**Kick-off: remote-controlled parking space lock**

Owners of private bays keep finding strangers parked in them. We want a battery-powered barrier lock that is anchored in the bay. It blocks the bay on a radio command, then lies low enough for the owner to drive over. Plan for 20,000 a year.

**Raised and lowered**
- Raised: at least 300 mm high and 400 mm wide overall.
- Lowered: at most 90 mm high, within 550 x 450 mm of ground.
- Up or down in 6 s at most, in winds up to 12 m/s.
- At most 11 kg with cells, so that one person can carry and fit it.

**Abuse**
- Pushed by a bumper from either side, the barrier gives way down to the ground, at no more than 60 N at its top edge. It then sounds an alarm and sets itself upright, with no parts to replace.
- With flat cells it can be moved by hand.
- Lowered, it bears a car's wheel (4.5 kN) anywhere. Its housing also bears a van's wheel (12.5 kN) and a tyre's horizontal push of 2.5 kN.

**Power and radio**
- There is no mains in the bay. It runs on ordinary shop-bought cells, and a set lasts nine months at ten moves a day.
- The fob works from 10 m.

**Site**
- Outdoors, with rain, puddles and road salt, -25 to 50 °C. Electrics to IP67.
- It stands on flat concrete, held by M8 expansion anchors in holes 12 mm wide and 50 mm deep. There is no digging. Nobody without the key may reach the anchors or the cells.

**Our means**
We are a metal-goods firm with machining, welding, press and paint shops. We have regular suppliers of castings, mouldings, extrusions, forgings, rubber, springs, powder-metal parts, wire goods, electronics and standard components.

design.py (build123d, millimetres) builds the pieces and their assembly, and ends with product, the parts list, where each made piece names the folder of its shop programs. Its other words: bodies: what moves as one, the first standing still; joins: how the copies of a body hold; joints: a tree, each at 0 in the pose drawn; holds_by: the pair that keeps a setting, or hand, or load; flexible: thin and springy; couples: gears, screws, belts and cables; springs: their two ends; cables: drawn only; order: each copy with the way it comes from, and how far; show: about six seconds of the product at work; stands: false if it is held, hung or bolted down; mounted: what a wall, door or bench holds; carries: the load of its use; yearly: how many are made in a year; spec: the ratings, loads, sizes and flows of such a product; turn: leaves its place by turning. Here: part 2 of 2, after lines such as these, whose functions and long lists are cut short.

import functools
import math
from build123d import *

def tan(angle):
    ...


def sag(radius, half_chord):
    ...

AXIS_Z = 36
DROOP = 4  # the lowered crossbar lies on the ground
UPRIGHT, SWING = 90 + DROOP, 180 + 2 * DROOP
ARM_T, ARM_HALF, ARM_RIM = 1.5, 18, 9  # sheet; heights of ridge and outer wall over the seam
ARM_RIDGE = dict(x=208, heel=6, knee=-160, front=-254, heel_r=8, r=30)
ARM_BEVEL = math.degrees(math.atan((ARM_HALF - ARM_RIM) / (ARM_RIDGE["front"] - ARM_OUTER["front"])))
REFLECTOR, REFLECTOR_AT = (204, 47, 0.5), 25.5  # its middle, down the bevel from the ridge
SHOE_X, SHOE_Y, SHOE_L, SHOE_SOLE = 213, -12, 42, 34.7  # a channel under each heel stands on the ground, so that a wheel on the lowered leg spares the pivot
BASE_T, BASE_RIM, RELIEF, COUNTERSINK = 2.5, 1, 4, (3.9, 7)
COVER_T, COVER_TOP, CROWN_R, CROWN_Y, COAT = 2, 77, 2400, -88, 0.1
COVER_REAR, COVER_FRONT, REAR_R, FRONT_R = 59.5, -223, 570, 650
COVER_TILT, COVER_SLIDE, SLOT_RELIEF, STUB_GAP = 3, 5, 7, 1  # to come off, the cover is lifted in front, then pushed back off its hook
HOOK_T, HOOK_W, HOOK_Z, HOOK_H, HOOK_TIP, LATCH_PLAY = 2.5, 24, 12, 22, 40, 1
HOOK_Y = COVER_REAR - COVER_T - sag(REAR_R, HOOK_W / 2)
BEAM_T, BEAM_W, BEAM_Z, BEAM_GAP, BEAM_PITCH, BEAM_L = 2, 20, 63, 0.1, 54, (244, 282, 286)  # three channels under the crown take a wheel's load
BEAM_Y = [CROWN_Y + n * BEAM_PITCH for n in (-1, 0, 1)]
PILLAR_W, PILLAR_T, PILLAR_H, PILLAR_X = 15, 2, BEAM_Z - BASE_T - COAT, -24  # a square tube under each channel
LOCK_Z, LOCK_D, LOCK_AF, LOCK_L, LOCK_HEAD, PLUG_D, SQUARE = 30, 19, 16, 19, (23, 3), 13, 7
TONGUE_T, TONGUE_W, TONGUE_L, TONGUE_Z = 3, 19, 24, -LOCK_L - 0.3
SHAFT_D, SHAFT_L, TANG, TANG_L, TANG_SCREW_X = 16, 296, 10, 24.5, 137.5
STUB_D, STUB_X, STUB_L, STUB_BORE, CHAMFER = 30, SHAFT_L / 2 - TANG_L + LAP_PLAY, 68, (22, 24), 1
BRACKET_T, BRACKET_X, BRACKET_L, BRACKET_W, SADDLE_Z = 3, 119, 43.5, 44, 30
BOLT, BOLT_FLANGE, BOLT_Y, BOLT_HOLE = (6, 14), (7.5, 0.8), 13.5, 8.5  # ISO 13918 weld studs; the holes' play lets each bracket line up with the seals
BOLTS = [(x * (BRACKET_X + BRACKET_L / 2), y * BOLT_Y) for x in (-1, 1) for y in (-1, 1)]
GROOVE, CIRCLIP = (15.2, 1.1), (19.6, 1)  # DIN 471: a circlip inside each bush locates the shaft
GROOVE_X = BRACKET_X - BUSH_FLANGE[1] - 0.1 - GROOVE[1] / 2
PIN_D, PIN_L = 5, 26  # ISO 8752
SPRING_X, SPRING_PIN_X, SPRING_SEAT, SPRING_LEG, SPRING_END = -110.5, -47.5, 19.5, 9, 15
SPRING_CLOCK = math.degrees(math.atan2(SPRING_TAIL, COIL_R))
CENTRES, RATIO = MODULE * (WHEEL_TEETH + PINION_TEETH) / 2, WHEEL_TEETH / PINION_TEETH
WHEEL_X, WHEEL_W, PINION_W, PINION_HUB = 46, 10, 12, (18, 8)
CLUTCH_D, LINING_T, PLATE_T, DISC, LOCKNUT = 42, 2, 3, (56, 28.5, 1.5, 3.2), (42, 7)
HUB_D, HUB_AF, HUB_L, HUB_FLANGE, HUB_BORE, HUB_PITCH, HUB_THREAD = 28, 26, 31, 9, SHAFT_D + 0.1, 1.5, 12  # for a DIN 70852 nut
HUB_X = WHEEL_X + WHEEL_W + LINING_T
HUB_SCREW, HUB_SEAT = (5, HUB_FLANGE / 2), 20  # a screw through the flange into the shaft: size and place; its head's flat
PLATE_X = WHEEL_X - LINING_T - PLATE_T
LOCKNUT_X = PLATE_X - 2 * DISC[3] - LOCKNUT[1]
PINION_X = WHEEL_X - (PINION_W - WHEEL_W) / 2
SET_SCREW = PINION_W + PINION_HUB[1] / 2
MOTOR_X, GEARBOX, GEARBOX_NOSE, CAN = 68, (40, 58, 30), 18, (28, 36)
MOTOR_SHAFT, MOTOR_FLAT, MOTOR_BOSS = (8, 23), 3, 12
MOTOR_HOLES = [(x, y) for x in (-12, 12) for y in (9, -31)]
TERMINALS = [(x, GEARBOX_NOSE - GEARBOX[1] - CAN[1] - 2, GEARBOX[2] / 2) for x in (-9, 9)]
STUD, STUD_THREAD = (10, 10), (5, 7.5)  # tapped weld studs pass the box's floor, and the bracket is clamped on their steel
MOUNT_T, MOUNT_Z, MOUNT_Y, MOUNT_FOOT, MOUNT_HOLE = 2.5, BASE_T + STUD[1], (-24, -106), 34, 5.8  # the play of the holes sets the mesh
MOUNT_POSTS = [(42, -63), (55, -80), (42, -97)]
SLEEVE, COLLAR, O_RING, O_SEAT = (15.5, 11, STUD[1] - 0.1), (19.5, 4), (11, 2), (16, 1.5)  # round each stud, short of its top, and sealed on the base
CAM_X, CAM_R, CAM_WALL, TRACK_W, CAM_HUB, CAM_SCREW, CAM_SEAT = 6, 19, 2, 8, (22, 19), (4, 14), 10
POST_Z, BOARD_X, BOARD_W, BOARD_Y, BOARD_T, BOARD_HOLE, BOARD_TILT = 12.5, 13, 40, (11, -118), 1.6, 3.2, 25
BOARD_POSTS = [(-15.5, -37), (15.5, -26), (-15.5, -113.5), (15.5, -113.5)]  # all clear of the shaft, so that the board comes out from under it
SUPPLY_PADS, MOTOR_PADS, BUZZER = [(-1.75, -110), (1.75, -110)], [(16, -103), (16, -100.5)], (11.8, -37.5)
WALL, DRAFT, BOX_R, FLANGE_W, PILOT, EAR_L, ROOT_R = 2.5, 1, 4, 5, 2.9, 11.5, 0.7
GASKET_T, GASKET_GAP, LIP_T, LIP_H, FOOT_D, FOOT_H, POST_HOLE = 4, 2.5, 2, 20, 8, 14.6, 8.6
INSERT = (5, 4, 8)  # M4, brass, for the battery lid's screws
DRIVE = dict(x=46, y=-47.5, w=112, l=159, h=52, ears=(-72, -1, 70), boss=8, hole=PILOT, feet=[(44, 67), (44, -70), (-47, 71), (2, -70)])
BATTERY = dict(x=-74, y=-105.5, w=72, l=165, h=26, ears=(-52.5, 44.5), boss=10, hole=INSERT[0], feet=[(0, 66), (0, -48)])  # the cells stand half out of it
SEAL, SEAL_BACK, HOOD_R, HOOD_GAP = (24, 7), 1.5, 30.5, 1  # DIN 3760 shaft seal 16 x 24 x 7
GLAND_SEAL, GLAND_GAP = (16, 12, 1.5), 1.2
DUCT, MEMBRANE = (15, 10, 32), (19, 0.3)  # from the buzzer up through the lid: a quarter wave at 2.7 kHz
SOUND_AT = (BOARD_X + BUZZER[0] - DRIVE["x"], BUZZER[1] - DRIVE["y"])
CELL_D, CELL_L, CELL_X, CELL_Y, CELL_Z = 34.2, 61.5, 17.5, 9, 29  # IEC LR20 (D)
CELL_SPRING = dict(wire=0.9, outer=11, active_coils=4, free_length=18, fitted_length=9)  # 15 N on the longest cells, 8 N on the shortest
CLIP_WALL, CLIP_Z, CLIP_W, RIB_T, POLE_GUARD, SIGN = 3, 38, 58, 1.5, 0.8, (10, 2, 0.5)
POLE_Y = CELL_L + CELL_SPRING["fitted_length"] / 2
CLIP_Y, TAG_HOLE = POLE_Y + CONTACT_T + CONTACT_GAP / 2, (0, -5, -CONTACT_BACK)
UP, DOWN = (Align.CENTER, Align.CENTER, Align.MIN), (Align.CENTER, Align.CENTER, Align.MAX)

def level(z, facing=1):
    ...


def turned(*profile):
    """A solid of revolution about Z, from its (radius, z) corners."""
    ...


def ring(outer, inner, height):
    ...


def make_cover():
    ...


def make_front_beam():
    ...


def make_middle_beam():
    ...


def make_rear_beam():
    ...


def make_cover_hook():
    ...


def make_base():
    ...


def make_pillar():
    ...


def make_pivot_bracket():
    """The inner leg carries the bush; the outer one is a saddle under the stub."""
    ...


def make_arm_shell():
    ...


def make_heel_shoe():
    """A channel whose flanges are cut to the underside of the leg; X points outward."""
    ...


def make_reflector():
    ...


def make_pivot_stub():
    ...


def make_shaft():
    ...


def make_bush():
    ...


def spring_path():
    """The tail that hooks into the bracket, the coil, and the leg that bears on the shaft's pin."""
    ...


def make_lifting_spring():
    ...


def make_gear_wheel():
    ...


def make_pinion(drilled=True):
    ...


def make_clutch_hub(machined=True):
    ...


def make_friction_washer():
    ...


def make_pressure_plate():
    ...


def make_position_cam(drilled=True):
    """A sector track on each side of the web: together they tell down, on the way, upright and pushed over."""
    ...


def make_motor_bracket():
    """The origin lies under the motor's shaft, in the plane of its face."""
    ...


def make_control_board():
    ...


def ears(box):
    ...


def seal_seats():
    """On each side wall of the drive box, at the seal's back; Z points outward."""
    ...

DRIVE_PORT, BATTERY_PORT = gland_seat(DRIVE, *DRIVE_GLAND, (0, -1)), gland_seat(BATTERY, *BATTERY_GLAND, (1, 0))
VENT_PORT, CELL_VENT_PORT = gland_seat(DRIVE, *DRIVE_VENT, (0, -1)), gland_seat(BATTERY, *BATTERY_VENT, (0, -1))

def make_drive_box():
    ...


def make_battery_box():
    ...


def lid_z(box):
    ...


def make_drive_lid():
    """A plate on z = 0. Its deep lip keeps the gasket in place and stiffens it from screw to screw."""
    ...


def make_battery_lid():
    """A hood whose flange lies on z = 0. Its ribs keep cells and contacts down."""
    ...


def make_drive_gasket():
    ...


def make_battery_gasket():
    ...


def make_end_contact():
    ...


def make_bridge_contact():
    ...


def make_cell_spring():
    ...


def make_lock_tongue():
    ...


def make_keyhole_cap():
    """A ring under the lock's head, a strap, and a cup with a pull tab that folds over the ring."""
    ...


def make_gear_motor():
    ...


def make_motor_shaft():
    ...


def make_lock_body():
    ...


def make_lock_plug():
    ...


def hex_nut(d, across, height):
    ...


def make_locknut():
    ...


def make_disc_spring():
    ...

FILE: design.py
def make_shaft_seal():
    """Its closed back lies on z = 0, against the box; the open side faces the water, which presses the lip on."""
    outer, lip, wide = SEAL[0] / 2 + 0.15, SHAFT_D / 2 - 0.5, SEAL[1]  # as sold: the rubber case is oversize, the lip undersize
    return turned((outer, wide), (outer, 0), (lip + 0.7, 0), (lip, wide - 2), (lip + 0.7, wide - 1), (lip + 1.7, wide - 1), (lip + 1.7, 1.5), (outer - 1.2, 1.5), (outer - 1.2, wide))


def make_weld_stud():
    (d, high), (size, deep) = STUD, STUD_THREAD
    return turned((0, 0), (d / 2, 0), (d / 2, high), (size / 2, high), (size / 2, high - deep), (0, high - deep))

def make_pivot_bolt():
    (d, high), (flange, thick) = BOLT, BOLT_FLANGE
    return turned((0, 0), (flange / 2, 0), (flange / 2, thick), (d / 2, thick), (d / 2, high), (0, high))


def make_pivot_nut():
    with BuildPart() as nut:
        add(hex_nut(BOLT[0], 10, 5.2))
        add(turned((3, 5.2), (4.7, 5.2), (4, 7), (3, 7)))
    return nut.part


def make_circlip():
    with BuildPart() as clip:
        add(ring(CIRCLIP[0], GROOVE[0], CIRCLIP[1]))
        Box(CIRCLIP[0], 1.5, 2 * CIRCLIP[1], align=(Align.MIN, Align.CENTER, Align.CENTER), mode=Mode.SUBTRACT)
    return clip.part


def make_insert():
    outer, bore, length = INSERT
    return turned((bore / 2, 0), (outer / 2, 0), (outer / 2, -length), (bore / 2, -length))


def make_gland():
    with BuildPart() as gland:
        add(hex_nut(12, 15, 3.5))
        add(turned((3, -8), (6, -8), (6, 5.5), (8.35, 5.5), (8.35, 16), (6, 22), (3, 22)))
    return gland.part


def make_vent():
    """A round collar covers the sealing washer; the membrane lies under the hexagon's cap."""
    with BuildPart() as vent:
        add(turned((3, -8), (6, -8), (6, 0), (8, 0), (8, 2), (6, 2), (6, 7), (0, 7), (0, 5), (3, 5)))
        with Locations(level(2)):
            add(hex_nut(12, 13, 4))
    return vent.part


def make_cell():
    return turned((0, 0), (CELL_D / 2, 0), (CELL_D / 2, CELL_L - 1.5), (4.75, CELL_L - 1.5), (4.75, CELL_L), (0, CELL_L))


def screw(d, length, head, high, crown, socket=0):
    """A screw whose head is `crown` across at its top, with a hexagon socket or a cross recess."""
    with BuildPart() as piece:
        add(turned((0, -length), (d / 2 - 0.5, -length), (d / 2, 0.5 - length), (d / 2, 0), (head / 2, 0), (head / 2, high * (0.9 if crown > 0.8 * head else 0.5)), (crown / 2, high), (0, high)))
        with BuildSketch(level(high)):
            if socket:
                RegularPolygon(socket / 2, 6, major_radius=False)
            else:
                Rectangle(d, d / 5)
                Rectangle(d / 5, d)
        extrude(amount=-high / 2, mode=Mode.SUBTRACT)
    return piece.part


def make_box_screw():
    return turned((0, -12), (1.75, -7.8), (1.75, -1.75), (3.5, 0), (0, 0))


def make_set_screw():
    with BuildPart() as piece:
        Cylinder(2, 6, align=DOWN)
        with BuildSketch():
            RegularPolygon(1, 6, major_radius=False)
        extrude(amount=-2, mode=Mode.SUBTRACT)
    return piece.part


# Places
def on_shaft(x, way=1):
    return Location((x, 0, AXIS_Z), (0, 90 * way, 0))


def box_at(box, z=BASE_T):
    return Pos(box["x"], box["y"], z)


SHAFT_TAPS = [(CAM_SCREW[0], CAM_X + CAM_SCREW[1]), (HUB_SCREW[0], HUB_X + HUB_SCREW[1])]
BOX_SCREWS = [(box["x"] + x, box["y"] + y) for box in (DRIVE, BATTERY) for x, y in box["feet"]]
ARM = Location((0, 0, AXIS_Z), (DROOP, 0, 0))
MOTOR = Pos(0, -CENTRES) * on_shaft(MOTOR_X)
LOCK = Location((0, COVER_FRONT, LOCK_Z), (90, 0, 0))
PLUG = LOCK * Rot(0, 0, -90)  # unlocked, with the tongue down; a quarter turn swings it into the catch
SPRING = on_shaft(SPRING_X) * Rot(0, 0, SPRING_CLOCK)
BOARD = Pos(BOARD_X, 0, POST_Z)
CELLS = box_at(BATTERY) * Pos(0, CELL_Y)
ROWS = [CELLS * Rot(0, 0, turn) * Location((CELL_X, POLE_Y, CELL_Z), (90, 0, 0)) for turn in (0, 180)]  # from the spring's foot toward plus
PORTS = [box_at(DRIVE) * DRIVE_PORT.location, box_at(BATTERY) * BATTERY_PORT.location, box_at(DRIVE) * VENT_PORT.location, box_at(BATTERY) * CELL_VENT_PORT.location]

if __name__ == "__main__":
    arm_shell, stub, bracket, bush, lining, disc = make_arm_shell(), make_pivot_stub(), make_pivot_bracket(), make_bush(), make_friction_washer(), make_disc_spring()
    shoe, cell, cell_spring, end_contact, seal, gland = make_heel_shoe(), make_cell(), make_cell_spring(), make_end_contact(), make_shaft_seal(), make_gland()
    arm_screw, motor_screw, lid_screw = screw(8, 20, 13, 8, 11.6, 6), screw(4, 8, 7.6, 2.2, 3.6, 2.5), screw(3.5, 13, 6.6, 2.9, 4.5)
    mount_screw, board_screw, box_screw = screw(5, 10, 8.5, 5, 7.6, 4), screw(2.9, 9.5, 5.5, 2.4, 3.6), make_box_screw()
    pillar, stud, o_ring, bolt, nut = make_pillar(), make_weld_stud(), Torus(sum(O_RING) / 2, O_RING[1] / 2), make_pivot_bolt(), make_pivot_nut()
    insert, circlip, battery_screw, vent = make_insert(), make_circlip(), screw(4, 16, 8, 3.1, 4.9), make_vent()
    assembly = Compound(children=[
        Location() * make_base(),  # Base-1
        *[Pos(PILLAR_X, y, BASE_T) * pillar for y in BEAM_Y],  # Pillar
        *[Pos(x, y, BASE_T) * stud for x, y in MOUNT_POSTS],  # Weld stud
        *[Pos(x, y, BASE_T + O_SEAT[1] / 2) * o_ring for x, y in MOUNT_POSTS],  # O-ring
        *[Rot(0, 0, turn) * Pos(BRACKET_X, 0, BASE_T) * bracket for turn in (180, 0)],  # Pivot bracket
        *[Pos(x, y, BASE_T) * bolt for x, y in BOLTS],  # Pivot bolt
        *[Pos(x, y, BASE_T + BRACKET_T) * ring(12, 6.4, 1.6) for x, y in BOLTS],  # Pivot washer
        *[Pos(x, y, BASE_T + BRACKET_T + 1.6) * nut for x, y in BOLTS],  # Pivot nut
        *[on_shaft(side * BRACKET_X, -side) * bush for side in (-1, 1)],  # Bush
        Location() * make_cover(),  # Cover-1

        Pos(0, BEAM_Y[0], BEAM_Z) * make_front_beam(),  # Front beam-1
        Pos(0, BEAM_Y[1], BEAM_Z) * make_middle_beam(),  # Middle beam-1
        Pos(0, BEAM_Y[2], BEAM_Z) * make_rear_beam(),  # Rear beam-1
        Pos(0, HOOK_Y, HOOK_Z) * make_cover_hook(),  # Cover hook-1
        LOCK * make_keyhole_cap(),  # Keyhole cap-1
        LOCK * make_lock_body(),  # Lock body-1
        PLUG * make_lock_plug(),  # Lock plug-1
        LOCK * Pos(0, 0, -COVER_T - sag(FRONT_R, 12) - 3) * hex_nut(LOCK_D, 22, 3),  # Lock nut-1
        PLUG * Pos(0, 0, TONGUE_Z) * make_lock_tongue(),  # Lock tongue-1
        PLUG * Pos(0, 0, TONGUE_Z - TONGUE_T - 0.8) * ring(9, 4.3, 0.8),  # Tongue washer-1
        PLUG * Pos(0, 0, TONGUE_Z - TONGUE_T - 0.8) * Rot(180, 0, 0) * screw(4, 8, 8, 3.1, 4.9),  # Tongue screw-1
        *[ARM * Rot(0, turn, 0) * arm_shell for turn in (0, 180)],  # Arm shell
        *[ARM * Location((side * SHOE_X, SHOE_Y, -SHOE_SOLE), 90 - 90 * side) * shoe for side in (-1, 1)],  # Heel shoe
        ARM * Pos(0, ARM_RIDGE["front"], ARM_HALF) * Rot(ARM_BEVEL, 0, 0) * Pos(0, -REFLECTOR_AT) * make_reflector(),  # Reflector-1
        *[on_shaft(side * STUB_X, side) * stub for side in (-1, 1)],  # Pivot stub
        *[Location((side * TANG_SCREW_X, TANG / 2, AXIS_Z), (-90, 0, 0)) * arm_screw for side in (-1, 1)],  # Arm screw
        on_shaft(0) * make_shaft(),  # Shaft-1

        *[on_shaft(side * GROOVE_X - CIRCLIP[1] / 2) * circlip for side in (-1, 1)],  # Circlip
        Pos(SPRING_PIN_X, 0, AXIS_Z - SHAFT_D / 2) * ring(PIN_D, 3, PIN_L),  # Cross pin-1
        Pos(SHAFT_TAPS[0][1], 0, AXIS_Z + CAM_SEAT) * screw(4, 10, 8, 3.1, 4.9),  # Cam screw-1
        Pos(SHAFT_TAPS[1][1], 0, AXIS_Z + HUB_SEAT) * screw(5, 25, 8.5, 5, 7.6, 4),  # Hub screw-1
        SPRING * make_lifting_spring(),  # Lifting spring-1
        on_shaft(CAM_X) * make_position_cam(),  # Position cam-1
        on_shaft(HUB_X) * make_clutch_hub(),  # Clutch hub-1
        *[on_shaft(x) * lining for x in (WHEEL_X + WHEEL_W, WHEEL_X - LINING_T)],  # Friction washer
        on_shaft(WHEEL_X) * make_gear_wheel(),  # Gear wheel-1
        on_shaft(PLATE_X) * make_pressure_plate(),  # Pressure plate-1
        on_shaft(PLATE_X, -1) * disc,  # Disc spring-1
        on_shaft(LOCKNUT_X + LOCKNUT[1]) * disc,  # Disc spring-2
        on_shaft(LOCKNUT_X) * make_locknut(),  # Locknut-1
        MOTOR * make_gear_motor(),  # Gear motor-1
        MOTOR * make_motor_shaft(),  # Motor shaft-1
        MOTOR * Pos(0, 0, PINION_X - MOTOR_X) * make_pinion(),  # Pinion-1
        Pos(PINION_X + SET_SCREW, -CENTRES, AXIS_Z + MOTOR_FLAT + 6) * make_set_screw(),  # Set screw-1
        Pos(MOTOR_X, -CENTRES, MOUNT_Z) * make_motor_bracket(),  # Motor bracket-1
        *[MOTOR * Location((x, y, -MOUNT_T), (180, 0, 0)) * motor_screw for x, y in MOTOR_HOLES],  # Motor screw
        *[Pos(x, y, MOUNT_Z + MOUNT_T) * ring(10, 5.3, 1) for x, y in MOUNT_POSTS],  # Bracket washer
        *[Pos(x, y, MOUNT_Z + MOUNT_T + 1) * mount_screw for x, y in MOUNT_POSTS],  # Bracket screw
        BOARD * make_control_board(),  # Control board-1
        *[BOARD * Pos(x, y, BOARD_T) * board_screw for x, y in BOARD_POSTS],  # Board screw
        box_at(DRIVE) * make_drive_box(),  # Drive box-1
        *[box_at(DRIVE) * seat.location * seal for seat in seal_seats()],  # Shaft seal
        box_at(DRIVE, lid_z(DRIVE) - (GASKET_T + GASKET_GAP) / 2) * make_drive_gasket(),  # Drive gasket-1
        box_at(DRIVE, lid_z(DRIVE)) * make_drive_lid(),  # Drive lid-1
        box_at(DRIVE, lid_z(DRIVE) + WALL) * Pos(*SOUND_AT) * Cylinder(MEMBRANE[0] / 2, MEMBRANE[1], align=UP),  # Sound membrane-1
        box_at(BATTERY) * make_battery_box(),  # Battery box-1
        box_at(BATTERY, lid_z(BATTERY) - GASKET_T + 0.3) * make_battery_gasket(),  # Battery gasket-1
        box_at(BATTERY, lid_z(BATTERY)) * make_battery_lid(),  # Battery lid-1
        *[box_at(DRIVE, lid_z(DRIVE) + WALL) * Pos(x, y) * lid_screw for x, y in ears(DRIVE)],  # Lid screw
        *[box_at(BATTERY, lid_z(BATTERY)) * Pos(x, y) * insert for x, y in ears(BATTERY)],  # Insert
        *[box_at(BATTERY, lid_z(BATTERY) + EAR_L - GASKET_GAP) * Pos(x, y) * battery_screw for x, y in ears(BATTERY)],  # Battery screw
        *[Location((x, y, 0), (180, 0, 0)) * box_screw for x, y in BOX_SCREWS],  # Box screw
        *[port * ring(*GLAND_SEAL) for port in PORTS],  # Gland seal
        *[port * Pos(0, 0, GLAND_GAP) * gland for port in PORTS[:2]],  # Cable gland
        *[port * Pos(0, 0, GLAND_GAP) * vent for port in PORTS[2:]],  # Membrane vent
        *[port * Pos(0, 0, -WALL - 3) * hex_nut(12, 15, 3) for port in PORTS],  # Gland nut
        *[CELLS * Pos(x, -CLIP_Y, CLIP_Z) * end_contact for x in (-CELL_X, CELL_X)],  # End contact
        CELLS * Location((0, CLIP_Y, CLIP_Z), (0, 0, 180)) * make_bridge_contact(),  # Bridge contact-1
        *[row * cell_spring for row in ROWS],  # Cell spring
        *[row * Pos(0, 0, CELL_SPRING["fitted_length"] + n * CELL_L) * cell for row in ROWS for n in (0, 1)],  # Cell
    ])


def made(name, material, finish, **more):
    return {name: {"folder": name.lower().replace(" ", "_"), "material": material, "finish": finish, **more}}


def thread(male, d, pitch, start, end):
    return {"male": male, "d": d, "pitch": pitch, "from": list(start), "to": list(end)}


def copies(name, last, first=1):
    return [f"{name}-{n}" for n in range(first, last + 1)]


def put(names, way, travel):
    return {"put": [names] if isinstance(names, str) else names, "from": way, "travel": travel}


def point(place, at=(0, 0, 0)):
    return list((place * Pos(at)).position)


def cable(d, finish, *through):
    return {"d": d, "finish": finish, "through": [["frame", at, way] for at, way in through]}


def through_glands(side):
    return [(point(PORTS[n], (0, side, z + GLAND_GAP)), way) for n, z, way in ((1, -9, RIGHT), (1, 23, RIGHT), (0, 23, REAR), (0, -9, REAR))]


def battery_core(side, finish):
    """From an end contact, in the lead's sheath through both glands, to the board's screw terminal."""
    contact_at = point(CELLS * Pos(side * CELL_X, -CLIP_Y, CLIP_Z), TAG_HOLE)
    return cable(1.6, finish, (contact_at, (0.5, -1, -1)), *through_glands(side), (point(BOARD, (*SUPPLY_PADS[side < 0], BOARD_T + 4)), REAR))


def motor_wire(n, finish):
    terminal = point(MOTOR, TERMINALS[n])
    return cable(1.6, finish, (terminal, (-1, -0.5, 0)), ([WHEEL_X, terminal[1], AXIS_Z + 3 * n], LEFT), (point(BOARD, (*MOTOR_PADS[n], BOARD_T + 7)), BELOW))


RIGHT, LEFT, REAR, FRONT, ABOVE, BELOW = (1, 0, 0), (-1, 0, 0), (0, 1, 0), (0, -1, 0), (0, 0, 1), (0, 0, -1)
BLACK, CAM_LOCK = "#2c2b2c paint", "cam lock 19 x 20, quarter turn"
GEAR_MOTOR = "self-locking worm gear motor 6 V, stall 5 N m; rated 1.5 N m at 6.5 rpm and 0.85 A, 2.5 N m for short runs; its gearbox bears 7 N m"
BEAMS, SHOES, PILLARS = ["Front beam-1", "Middle beam-1", "Rear beam-1"], copies("Heel shoe", 2), copies("Pillar", 3)
STUDS = [*copies("Weld stud", 3), *copies("Pivot bolt", 4)]
LOCKED = [("Locknut-1", "Clutch hub-1"), ("Set screw-1", "Pinion-1"), ("Tongue screw-1", "Lock plug-1"), ("Hub screw-1", "Shaft-1"), ("Cam screw-1", "Shaft-1"),
          *zip(copies("Arm screw", 2), copies("Pivot stub", 2)), *zip(copies("Bracket screw", 3), STUDS), *[(copy, "Gear motor-1") for copy in copies("Motor screw", 4)]]
PIVOT = dict(type="hinge", at=[0, 0, AXIS_Z], axis=LEFT, range=[0, SWING])

product = {
    "name": "Remote-controlled parking space lock",
    "yearly": 20000,
    "pieces": {
        **made("Base", "mild steel S235", BLACK),
        **made("Pillar", "mild steel S235", BLACK),
        **made("Pivot bracket", "mild steel S235", BLACK),
        **made("Bush", "acetal (POM)", "black plastic"),
        **made("Cover", "steel DC01", BLACK),
        **made("Cover hook", "mild steel S235", BLACK),
        **made("Front beam", "mild steel S235", BLACK),
        **made("Middle beam", "mild steel S235", BLACK),
        **made("Rear beam", "mild steel S235", BLACK),
        **made("Keyhole cap", "rubber EPDM", "black rubber"),
        **made("Lock tongue", "mild steel S235", "zinc steel"),
        **made("Arm shell", "structural steel S355", BLACK),  # cold-forming strip: a wheel on the lowered leg would dent a drawing grade
        **made("Heel shoe", "mild steel S235", BLACK),
        **made("Reflector", "PET", "#f7c61c plastic"),  # self-adhesive retroreflective film
        **made("Pivot stub", "mild steel S235", BLACK),
        **made("Shaft", "steel C45", "zinc steel"),
        **made("Lifting spring", "spring steel", "zinc steel"),
        **made("Position cam", "acetal (POM)", "white plastic"),
        **made("Clutch hub", "sintered steel", "steel", threads=[thread(True, HUB_D, HUB_PITCH, (0, 0, -HUB_L), (0, 0, HUB_THREAD - HUB_L))]),
        **made("Friction washer", "bakelite", "#5a3a22 plastic"),
        **made("Gear wheel", "sintered steel", "steel"),
        **made("Pressure plate", "mild steel S235", "zinc steel"),
        **made("Pinion", "sintered steel", "steel"),
        **made("Motor bracket", "mild steel S235", "zinc steel"),
        **made("Control board", "FR4", "green plastic"),
        **made("Drive box", "ABS", "light grey plastic"),
        **made("Drive gasket", "foam", "black rubber"),  # closed-cell EPDM
        **made("Drive lid", "ABS", "light grey plastic"),
        **made("Battery box", "ABS", "light grey plastic"),
        **made("Battery gasket", "foam", "black rubber"),
        **made("Battery lid", "ABS", "light grey plastic"),
        **made("End contact", "steel DC01", "nickel"),
        **made("Bridge contact", "steel DC01", "nickel"),
        **made("Cell spring", "spring steel", "nickel"),
        "Gear motor": {"bought": GEAR_MOTOR, "finish": "zinc steel", "material": "steel", "grams": 320, "threads": [thread(False, 4, 0.7, (x, y, 0), (x, y, 8)) for x, y in MOTOR_HOLES]},
        "Motor shaft": {"bought": GEAR_MOTOR, "finish": "steel", "material": "steel", "grams": 16},
        "Lock body": {"bought": CAM_LOCK, "finish": "chrome", "material": "zinc", "grams": 25, "threads": [thread(True, LOCK_D, 1, (0, 0, 0), (0, 0, -LOCK_L))]},
        "Lock plug": {"bought": CAM_LOCK, "finish": "chrome", "material": "zinc", "grams": 18, "threads": [thread(False, 4, 0.7, (0, 0, TONGUE_Z - TONGUE_T + 0.2), (0, 0, TONGUE_Z + 8))]},
        "Lock nut": {"bought": "panel nut M19 x 1", "finish": "zinc steel", "material": "steel", "threads": [thread(False, LOCK_D, 1, (0, 0, 0), (0, 0, 3))]},
        "Locknut": {"bought": "slotted locknut DIN 70852 M28 x 1.5", "finish": "zinc steel", "material": "steel", "threads": [thread(False, HUB_D, HUB_PITCH, (0, 0, 0), (0, 0, LOCKNUT[1]))]},
        "Disc spring": {"bought": "disc spring DIN 2093 C 56 x 28.5 x 1.5, free height 3.45", "finish": "blackened steel", "material": "spring steel"},
        "Cross pin": {"bought": "spring pin ISO 8752 5 x 26, stainless", "finish": "stainless steel", "material": "stainless spring steel 301"},
        "Circlip": {"bought": "circlip DIN 471 16 x 1, stainless", "finish": "stainless steel", "material": "stainless spring steel 301", "flexible": True},
        "Shaft seal": {"bought": "radial shaft seal 16 x 24 x 7, greased", "finish": "black rubber", "material": "rubber NBR"},
        "Weld stud": {"bought": "tapped weld stud M5, 10 x 10", "finish": "steel", "material": "mild steel S235", "threads": [thread(False, STUD_THREAD[0], 0.8, (0, 0, STUD[1] - STUD_THREAD[1]), (0, 0, STUD[1]))]},
        "Pivot bolt": {"bought": "weld stud ISO 13918 PT M6 x 14", "finish": "steel", "material": "mild steel S235", "threads": [thread(True, BOLT[0], 1, (0, 0, BOLT_FLANGE[1]), (0, 0, BOLT[1]))]},
        "Pivot washer": {"bought": "ISO7089 M6"},
        "Pivot nut": {"bought": "ISO7040 M6"},
        "O-ring": {"bought": "ORING 11x2"},
        "Sound membrane": {"bought": "self-adhesive polyester acoustic membrane, IP67, 19 mm", "finish": "black plastic", "material": "PET"},  # passes sound, not water
        "Membrane vent": {"bought": "screw-in membrane vent M12 x 1.5, IP67", "finish": "black plastic", "material": "PA6", "threads": [thread(True, 12, 1.5, (0, 0, 0), (0, 0, -8))]},  # passes air and vapour, not water
        "Gland seal": {"bought": "sealing washer for M12 glands, 16 x 12 x 1.5", "finish": "black rubber", "material": "rubber NBR"},
        "Cable gland": {"bought": "GLAND M12"},
        "Gland nut": {"bought": "gland locknut M12 x 1.5", "finish": "nickel", "material": "brass", "threads": [thread(False, 12, 1.5, (0, 0, 0), (0, 0, 3))]},
        "Cell": {"bought": "alkaline D cell LR20 1.5 V", "finish": "#b87333 paint", "material": "steel", "grams": 140},
        "Arm screw": {"bought": "ISO4762 M8x20"},
        "Hub screw": {"bought": "ISO4762 M5x25"},
        "Cam screw": {"bought": "ISO7045 M4x10"},
        "Motor screw": {"bought": "ISO7380 M4x8"},
        "Set screw": {"bought": "ISO4026 M4x6"},
        "Tongue screw": {"bought": "ISO7045 M4x8"},
        "Tongue washer": {"bought": "ISO7089 M4"},
        "Bracket screw": {"bought": "ISO4762 M5x10"},
        "Bracket washer": {"bought": "ISO7089 M5"},
        "Board screw": {"bought": "TAPPING 2.9x9.5"},
        "Lid screw": {"bought": "TAPPING 3.5x13"},
        "Battery screw": {"bought": "ISO7045 M4x16"},
        "Insert": {"bought": "INSERT M4x8"},
        "Box screw": {"bought": "WOOD 3.5x12"},
    },
    "bodies": {
        "frame": ["Base-1"],
        "pinion": ["Pinion-1", "Motor shaft-1", "Set screw-1"],
        "wheel": ["Gear wheel-1"],
        "arm": ["Shaft-1", "Reflector-1", "Position cam-1", "Clutch hub-1", "Pressure plate-1", "Locknut-1", "Cross pin-1", "Hub screw-1", "Cam screw-1",
                *[copy for name in ("Arm shell", "Heel shoe", "Pivot stub", "Arm screw", "Circlip", "Friction washer", "Disc spring") for copy in copies(name, 2)]],  # the washers slip on either face
        "plug": ["Lock plug-1", "Lock tongue-1", "Tongue washer-1", "Tongue screw-1"],
    },
    "joins": [
        *[[copy, "Base-1", "weld"] for copy in PILLARS],  # MIG fillets
        *[[copy, "Base-1", "weld"] for copy in STUDS],  # stud welds, which leave the base unpierced
        ["Cover hook-1", "Cover-1", "weld"],  # spot welds
        *[[copy, "Cover-1", "weld"] for copy in BEAMS],  # MIG stitches
        ["Arm shell-1", "Arm shell-2", "weld"],  # MIG seam, ground flush
        *[[stub, shell, "weld"] for stub in copies("Pivot stub", 2) for shell in copies("Arm shell", 2)],  # MIG fillets
        *[[shoe, "Arm shell-2", "weld"] for shoe in SHOES],  # MIG fillets
        ["Reflector-1", "Arm shell-1", "glue"],
        ["Battery gasket-1", "Battery lid-1", "glue"],  # self-adhesive
        ["Cell spring-1", "Bridge contact-1", "solder"],
        ["Cell spring-2", "End contact-1", "solder"],
        *[[insert, "Battery box-1", "press"] for insert in copies("Insert", 4)],
        ["Sound membrane-1", "Drive lid-1", "glue"],
        *[[*pair, "glue"] for pair in LOCKED],  # thread locker
        *[[f"Bush-{n}", f"Pivot bracket-{n}", "press"] for n in (1, 2)],
        *[[seal, "Drive box-1", "press"] for seal in copies("Shaft seal", 2)],
        ["Cross pin-1", "Shaft-1", "press"],
        *[[clip, "Shaft-1", "snap"] for clip in copies("Circlip", 2)],
    ],
    "joints": [
        {"name": "motor", "type": "hinge", "on": "frame", "moves": "pinion", "at": [MOTOR_X, -CENTRES, AXIS_Z], "axis": RIGHT, "range": [0, SWING * RATIO], "holds_by": ["Motor shaft-1", "Gear motor-1"]},
        {"name": "lift", "on": "frame", "moves": "wheel", **PIVOT},
        {"name": "clutch", "on": "wheel", "moves": "arm", **PIVOT, "holds_by": ["Friction washer-1", "Gear wheel-1"]},
        {"name": "key", "type": "hinge", "on": "frame", "moves": "plug", "at": [0, COVER_FRONT, LOCK_Z], "axis": FRONT, "range": [0, 90], "holds_by": ["Lock plug-1", "Lock body-1"]},  # its stops are inside the lock
    ],
    "couples": [{"follows": "lift", "drive": "motor", "ratio": 1 / RATIO, "between": ["Gear wheel-1", "Pinion-1"]}],
    "springs": [{"copy": "Lifting spring-1", "from": ["frame", point(SPRING, spring_path()[1])], "to": ["arm", point(SPRING, spring_path()[2])]},
                *[{"copy": copy, "from": ["frame", point(row)], "to": ["frame", point(row, (0, 0, CELL_SPRING["fitted_length"]))]} for copy, row in zip(copies("Cell spring", 2), ROWS)]],
    "cables": [battery_core(1, "red plastic"), battery_core(-1, "black plastic"), cable(6, "black rubber", *through_glands(0)), motor_wire(0, "red plastic"), motor_wire(1, "black plastic")],
    "order": [
        {"group": "clutch", "steps": [{"put": ["Clutch hub-1"]}, *[put(copy, LEFT, 35) for copy in (
            "Friction washer-1", "Gear wheel-1", "Friction washer-2", "Pressure plate-1", "Disc spring-1", "Disc spring-2", "Locknut-1")]]},

        {"group": "motor", "steps": [{"put": ["Gear motor-1", "Motor shaft-1"]}, put("Motor bracket-1", LEFT, 30), put(copies("Motor screw", 4), LEFT, 15),
                                     put("Pinion-1", LEFT, 25), put("Set screw-1", ABOVE, 10)]},
        {"group": "left pivot", "steps": [{"put": ["Pivot bracket-1"]}, put("Bush-1", RIGHT, 10)]},
        {"group": "right pivot", "steps": [{"put": ["Pivot bracket-2"]}, put("Bush-2", LEFT, 10)]},
        # The drive is built on the bench. The seals go on after the shaft, from its ends, over a fitting sleeve; the pin is driven over an anvil, with the spring slack.
        {"group": "drive", "steps": [{"put": ["Drive box-1"]}, put("Gland seal-1", FRONT, 10), put("Cable gland-1", FRONT, 15), put("Gland nut-1", REAR, 10),
                                     put("Gland seal-3", FRONT, 10), put("Membrane vent-1", FRONT, 15), put("Gland nut-3", REAR, 10),
                                     put("Position cam-1", ABOVE, 60), put("@clutch", ABOVE, 60), put("Shaft-1", RIGHT, SHAFT_L), put(["Hub screw-1", "Cam screw-1"], ABOVE, 30),
                                     put("Shaft seal-1", LEFT, 140), put("Shaft seal-2", RIGHT, 50), put("Lifting spring-1", LEFT, 115), put("Circlip-1", LEFT, 35), put("Circlip-2", RIGHT, 35),
                                     put("@left pivot", LEFT, 35), put("@right pivot", RIGHT, 35), put("Cross pin-1", ABOVE, 30),
                                     {"put": ["Control board-1"], "turn": {"at": [0, 0, AXIS_Z], "axis": LEFT, "angle": BOARD_TILT}, "path": [[0, -60, 60 * tan(BOARD_TILT)], [0, 0, 60]]},
                                     put(copies("Board screw", 4), ABOVE, 60)]},
        {"group": "bridge", "steps": [{"put": ["Bridge contact-1"]}, put("Cell spring-1", FRONT, 10)]},
        {"group": "minus contact", "steps": [{"put": ["End contact-1"]}, put("Cell spring-2", REAR, 10)]},
        {"group": "battery box", "steps": [{"put": ["Battery box-1"]}, put(copies("Insert", 4), ABOVE, 10), put("Gland seal-2", RIGHT, 10), put("Cable gland-2", RIGHT, 15), put("Gland nut-2", LEFT, 10),
                                           put("Gland seal-4", FRONT, 10), put("Membrane vent-2", FRONT, 15), put("Gland nut-4", REAR, 10),
                                           *[put(copy, ABOVE, 30) for copy in ("@bridge", "@minus contact", "End contact-2")]]},
        {"group": "battery lid", "steps": [{"put": ["Battery lid-1"]}, put("Battery gasket-1", BELOW, 10)]},
        {"group": "base", "steps": [{"put": ["Base-1"]}, put(STUDS, ABOVE, 15), put(PILLARS, ABOVE, 30), put(copies("O-ring", 3), ABOVE, 15), put("@battery box", ABOVE, 70), put("@drive", ABOVE, 70),
                                    put(copies("Box screw", len(BOX_SCREWS)), BELOW, 15), put(copies("Pivot washer", 4), ABOVE, 40), put(copies("Pivot nut", 4), ABOVE, 40)]},
        {"group": "arm", "steps": [{"put": ["Arm shell-2"]}, put(copies("Pivot stub", 2), ABOVE, 30), put("Arm shell-1", ABOVE, 30), put(SHOES, BELOW, 20), put("Reflector-1", ABOVE, 10)]},
        {"group": "cover", "steps": [{"put": ["Cover-1"]}, put(BEAMS, BELOW, 80), put("Cover hook-1", BELOW, 40), put("Keyhole cap-1", FRONT, 10), put(["Lock body-1", "Lock plug-1"], FRONT, 30),
                                     *[put(copy, REAR, 20) for copy in ("Lock nut-1", "Lock tongue-1", "Tongue washer-1", "Tongue screw-1")]]},
        {"put": ["@base"]},
        put("@arm", ABOVE, 80),  # it is bolted on lying to the rear; swung forward, it winds the spring and holds it by its weight
        put(copies("Arm screw", 2), REAR, 25),
        {"put": ["@motor"], "path": [[0, -5, 0], [0, 0, 60]]},
        put(copies("Bracket washer", 3), ABOVE, 60),
        put(copies("Bracket screw", 3), ABOVE, 60),
        put("Drive gasket-1", ABOVE, 30),
        put("Drive lid-1", ABOVE, 45),
        put(copies("Lid screw", 6), ABOVE, 30),
        put("Sound membrane-1", ABOVE, 10),
        *[put(cell, ABOVE, 50) for cell in copies("Cell", 4)],
        put("@battery lid", ABOVE, 45),
        put(copies("Battery screw", 4), ABOVE, 30),

        {"put": ["@cover"], "turn": {"at": [0, COVER_REAR, BASE_T], "axis": LEFT, "angle": COVER_TILT}, "path": [[0, COVER_SLIDE, 0], [0, 0, 90]]},
    ],
    "show": [{"move": {"motor": UPRIGHT * RATIO}, "seconds": 1.6, "steady": True}, {"move": {"key": 90}, "seconds": 0.4},
             {"move": {"clutch": 45}, "seconds": 0.4}, {"move": {"motor": (UPRIGHT - 45) * RATIO}, "seconds": 0.8, "steady": True},
             {"move": {"clutch": 0}, "seconds": 0.4}, {"move": {"motor": UPRIGHT * RATIO}, "seconds": 0.8, "steady": True},
             {"move": {"motor": 0}, "seconds": 1.6, "steady": True}],
    "stands": False,
    "mounted": ["Base-1"],
    "carries": [{"on": ["Cover-1"], "newtons": 15000}],  # one wheel of a 6 t vehicle
    "spec": {"size": [480, None, 80], "grams": 9500, "volts": 6, "watts": 5, "ip": 67,
             "loads": [{"on": "Cover-1", "newtons": 3000, "way": REAR, "at": [0, COVER_FRONT, 50]},  # a car's tyre climbs the cover, or stands on a leg of the lowered arm
                       {"on": "Arm shell-1", "newtons": 5000, "way": BELOW, "at": point(ARM, (ARM_RIDGE["x"], SHOE_Y, ARM_HALF))}],
             "work": [{"drive": "motor", "by": "motor", "out": "lift", "travel": SWING, "newtons": 1900, "rated": 2500}]},  # a 15 m/s wind on the arm (10 N at 0.19 m), besides its weight
}
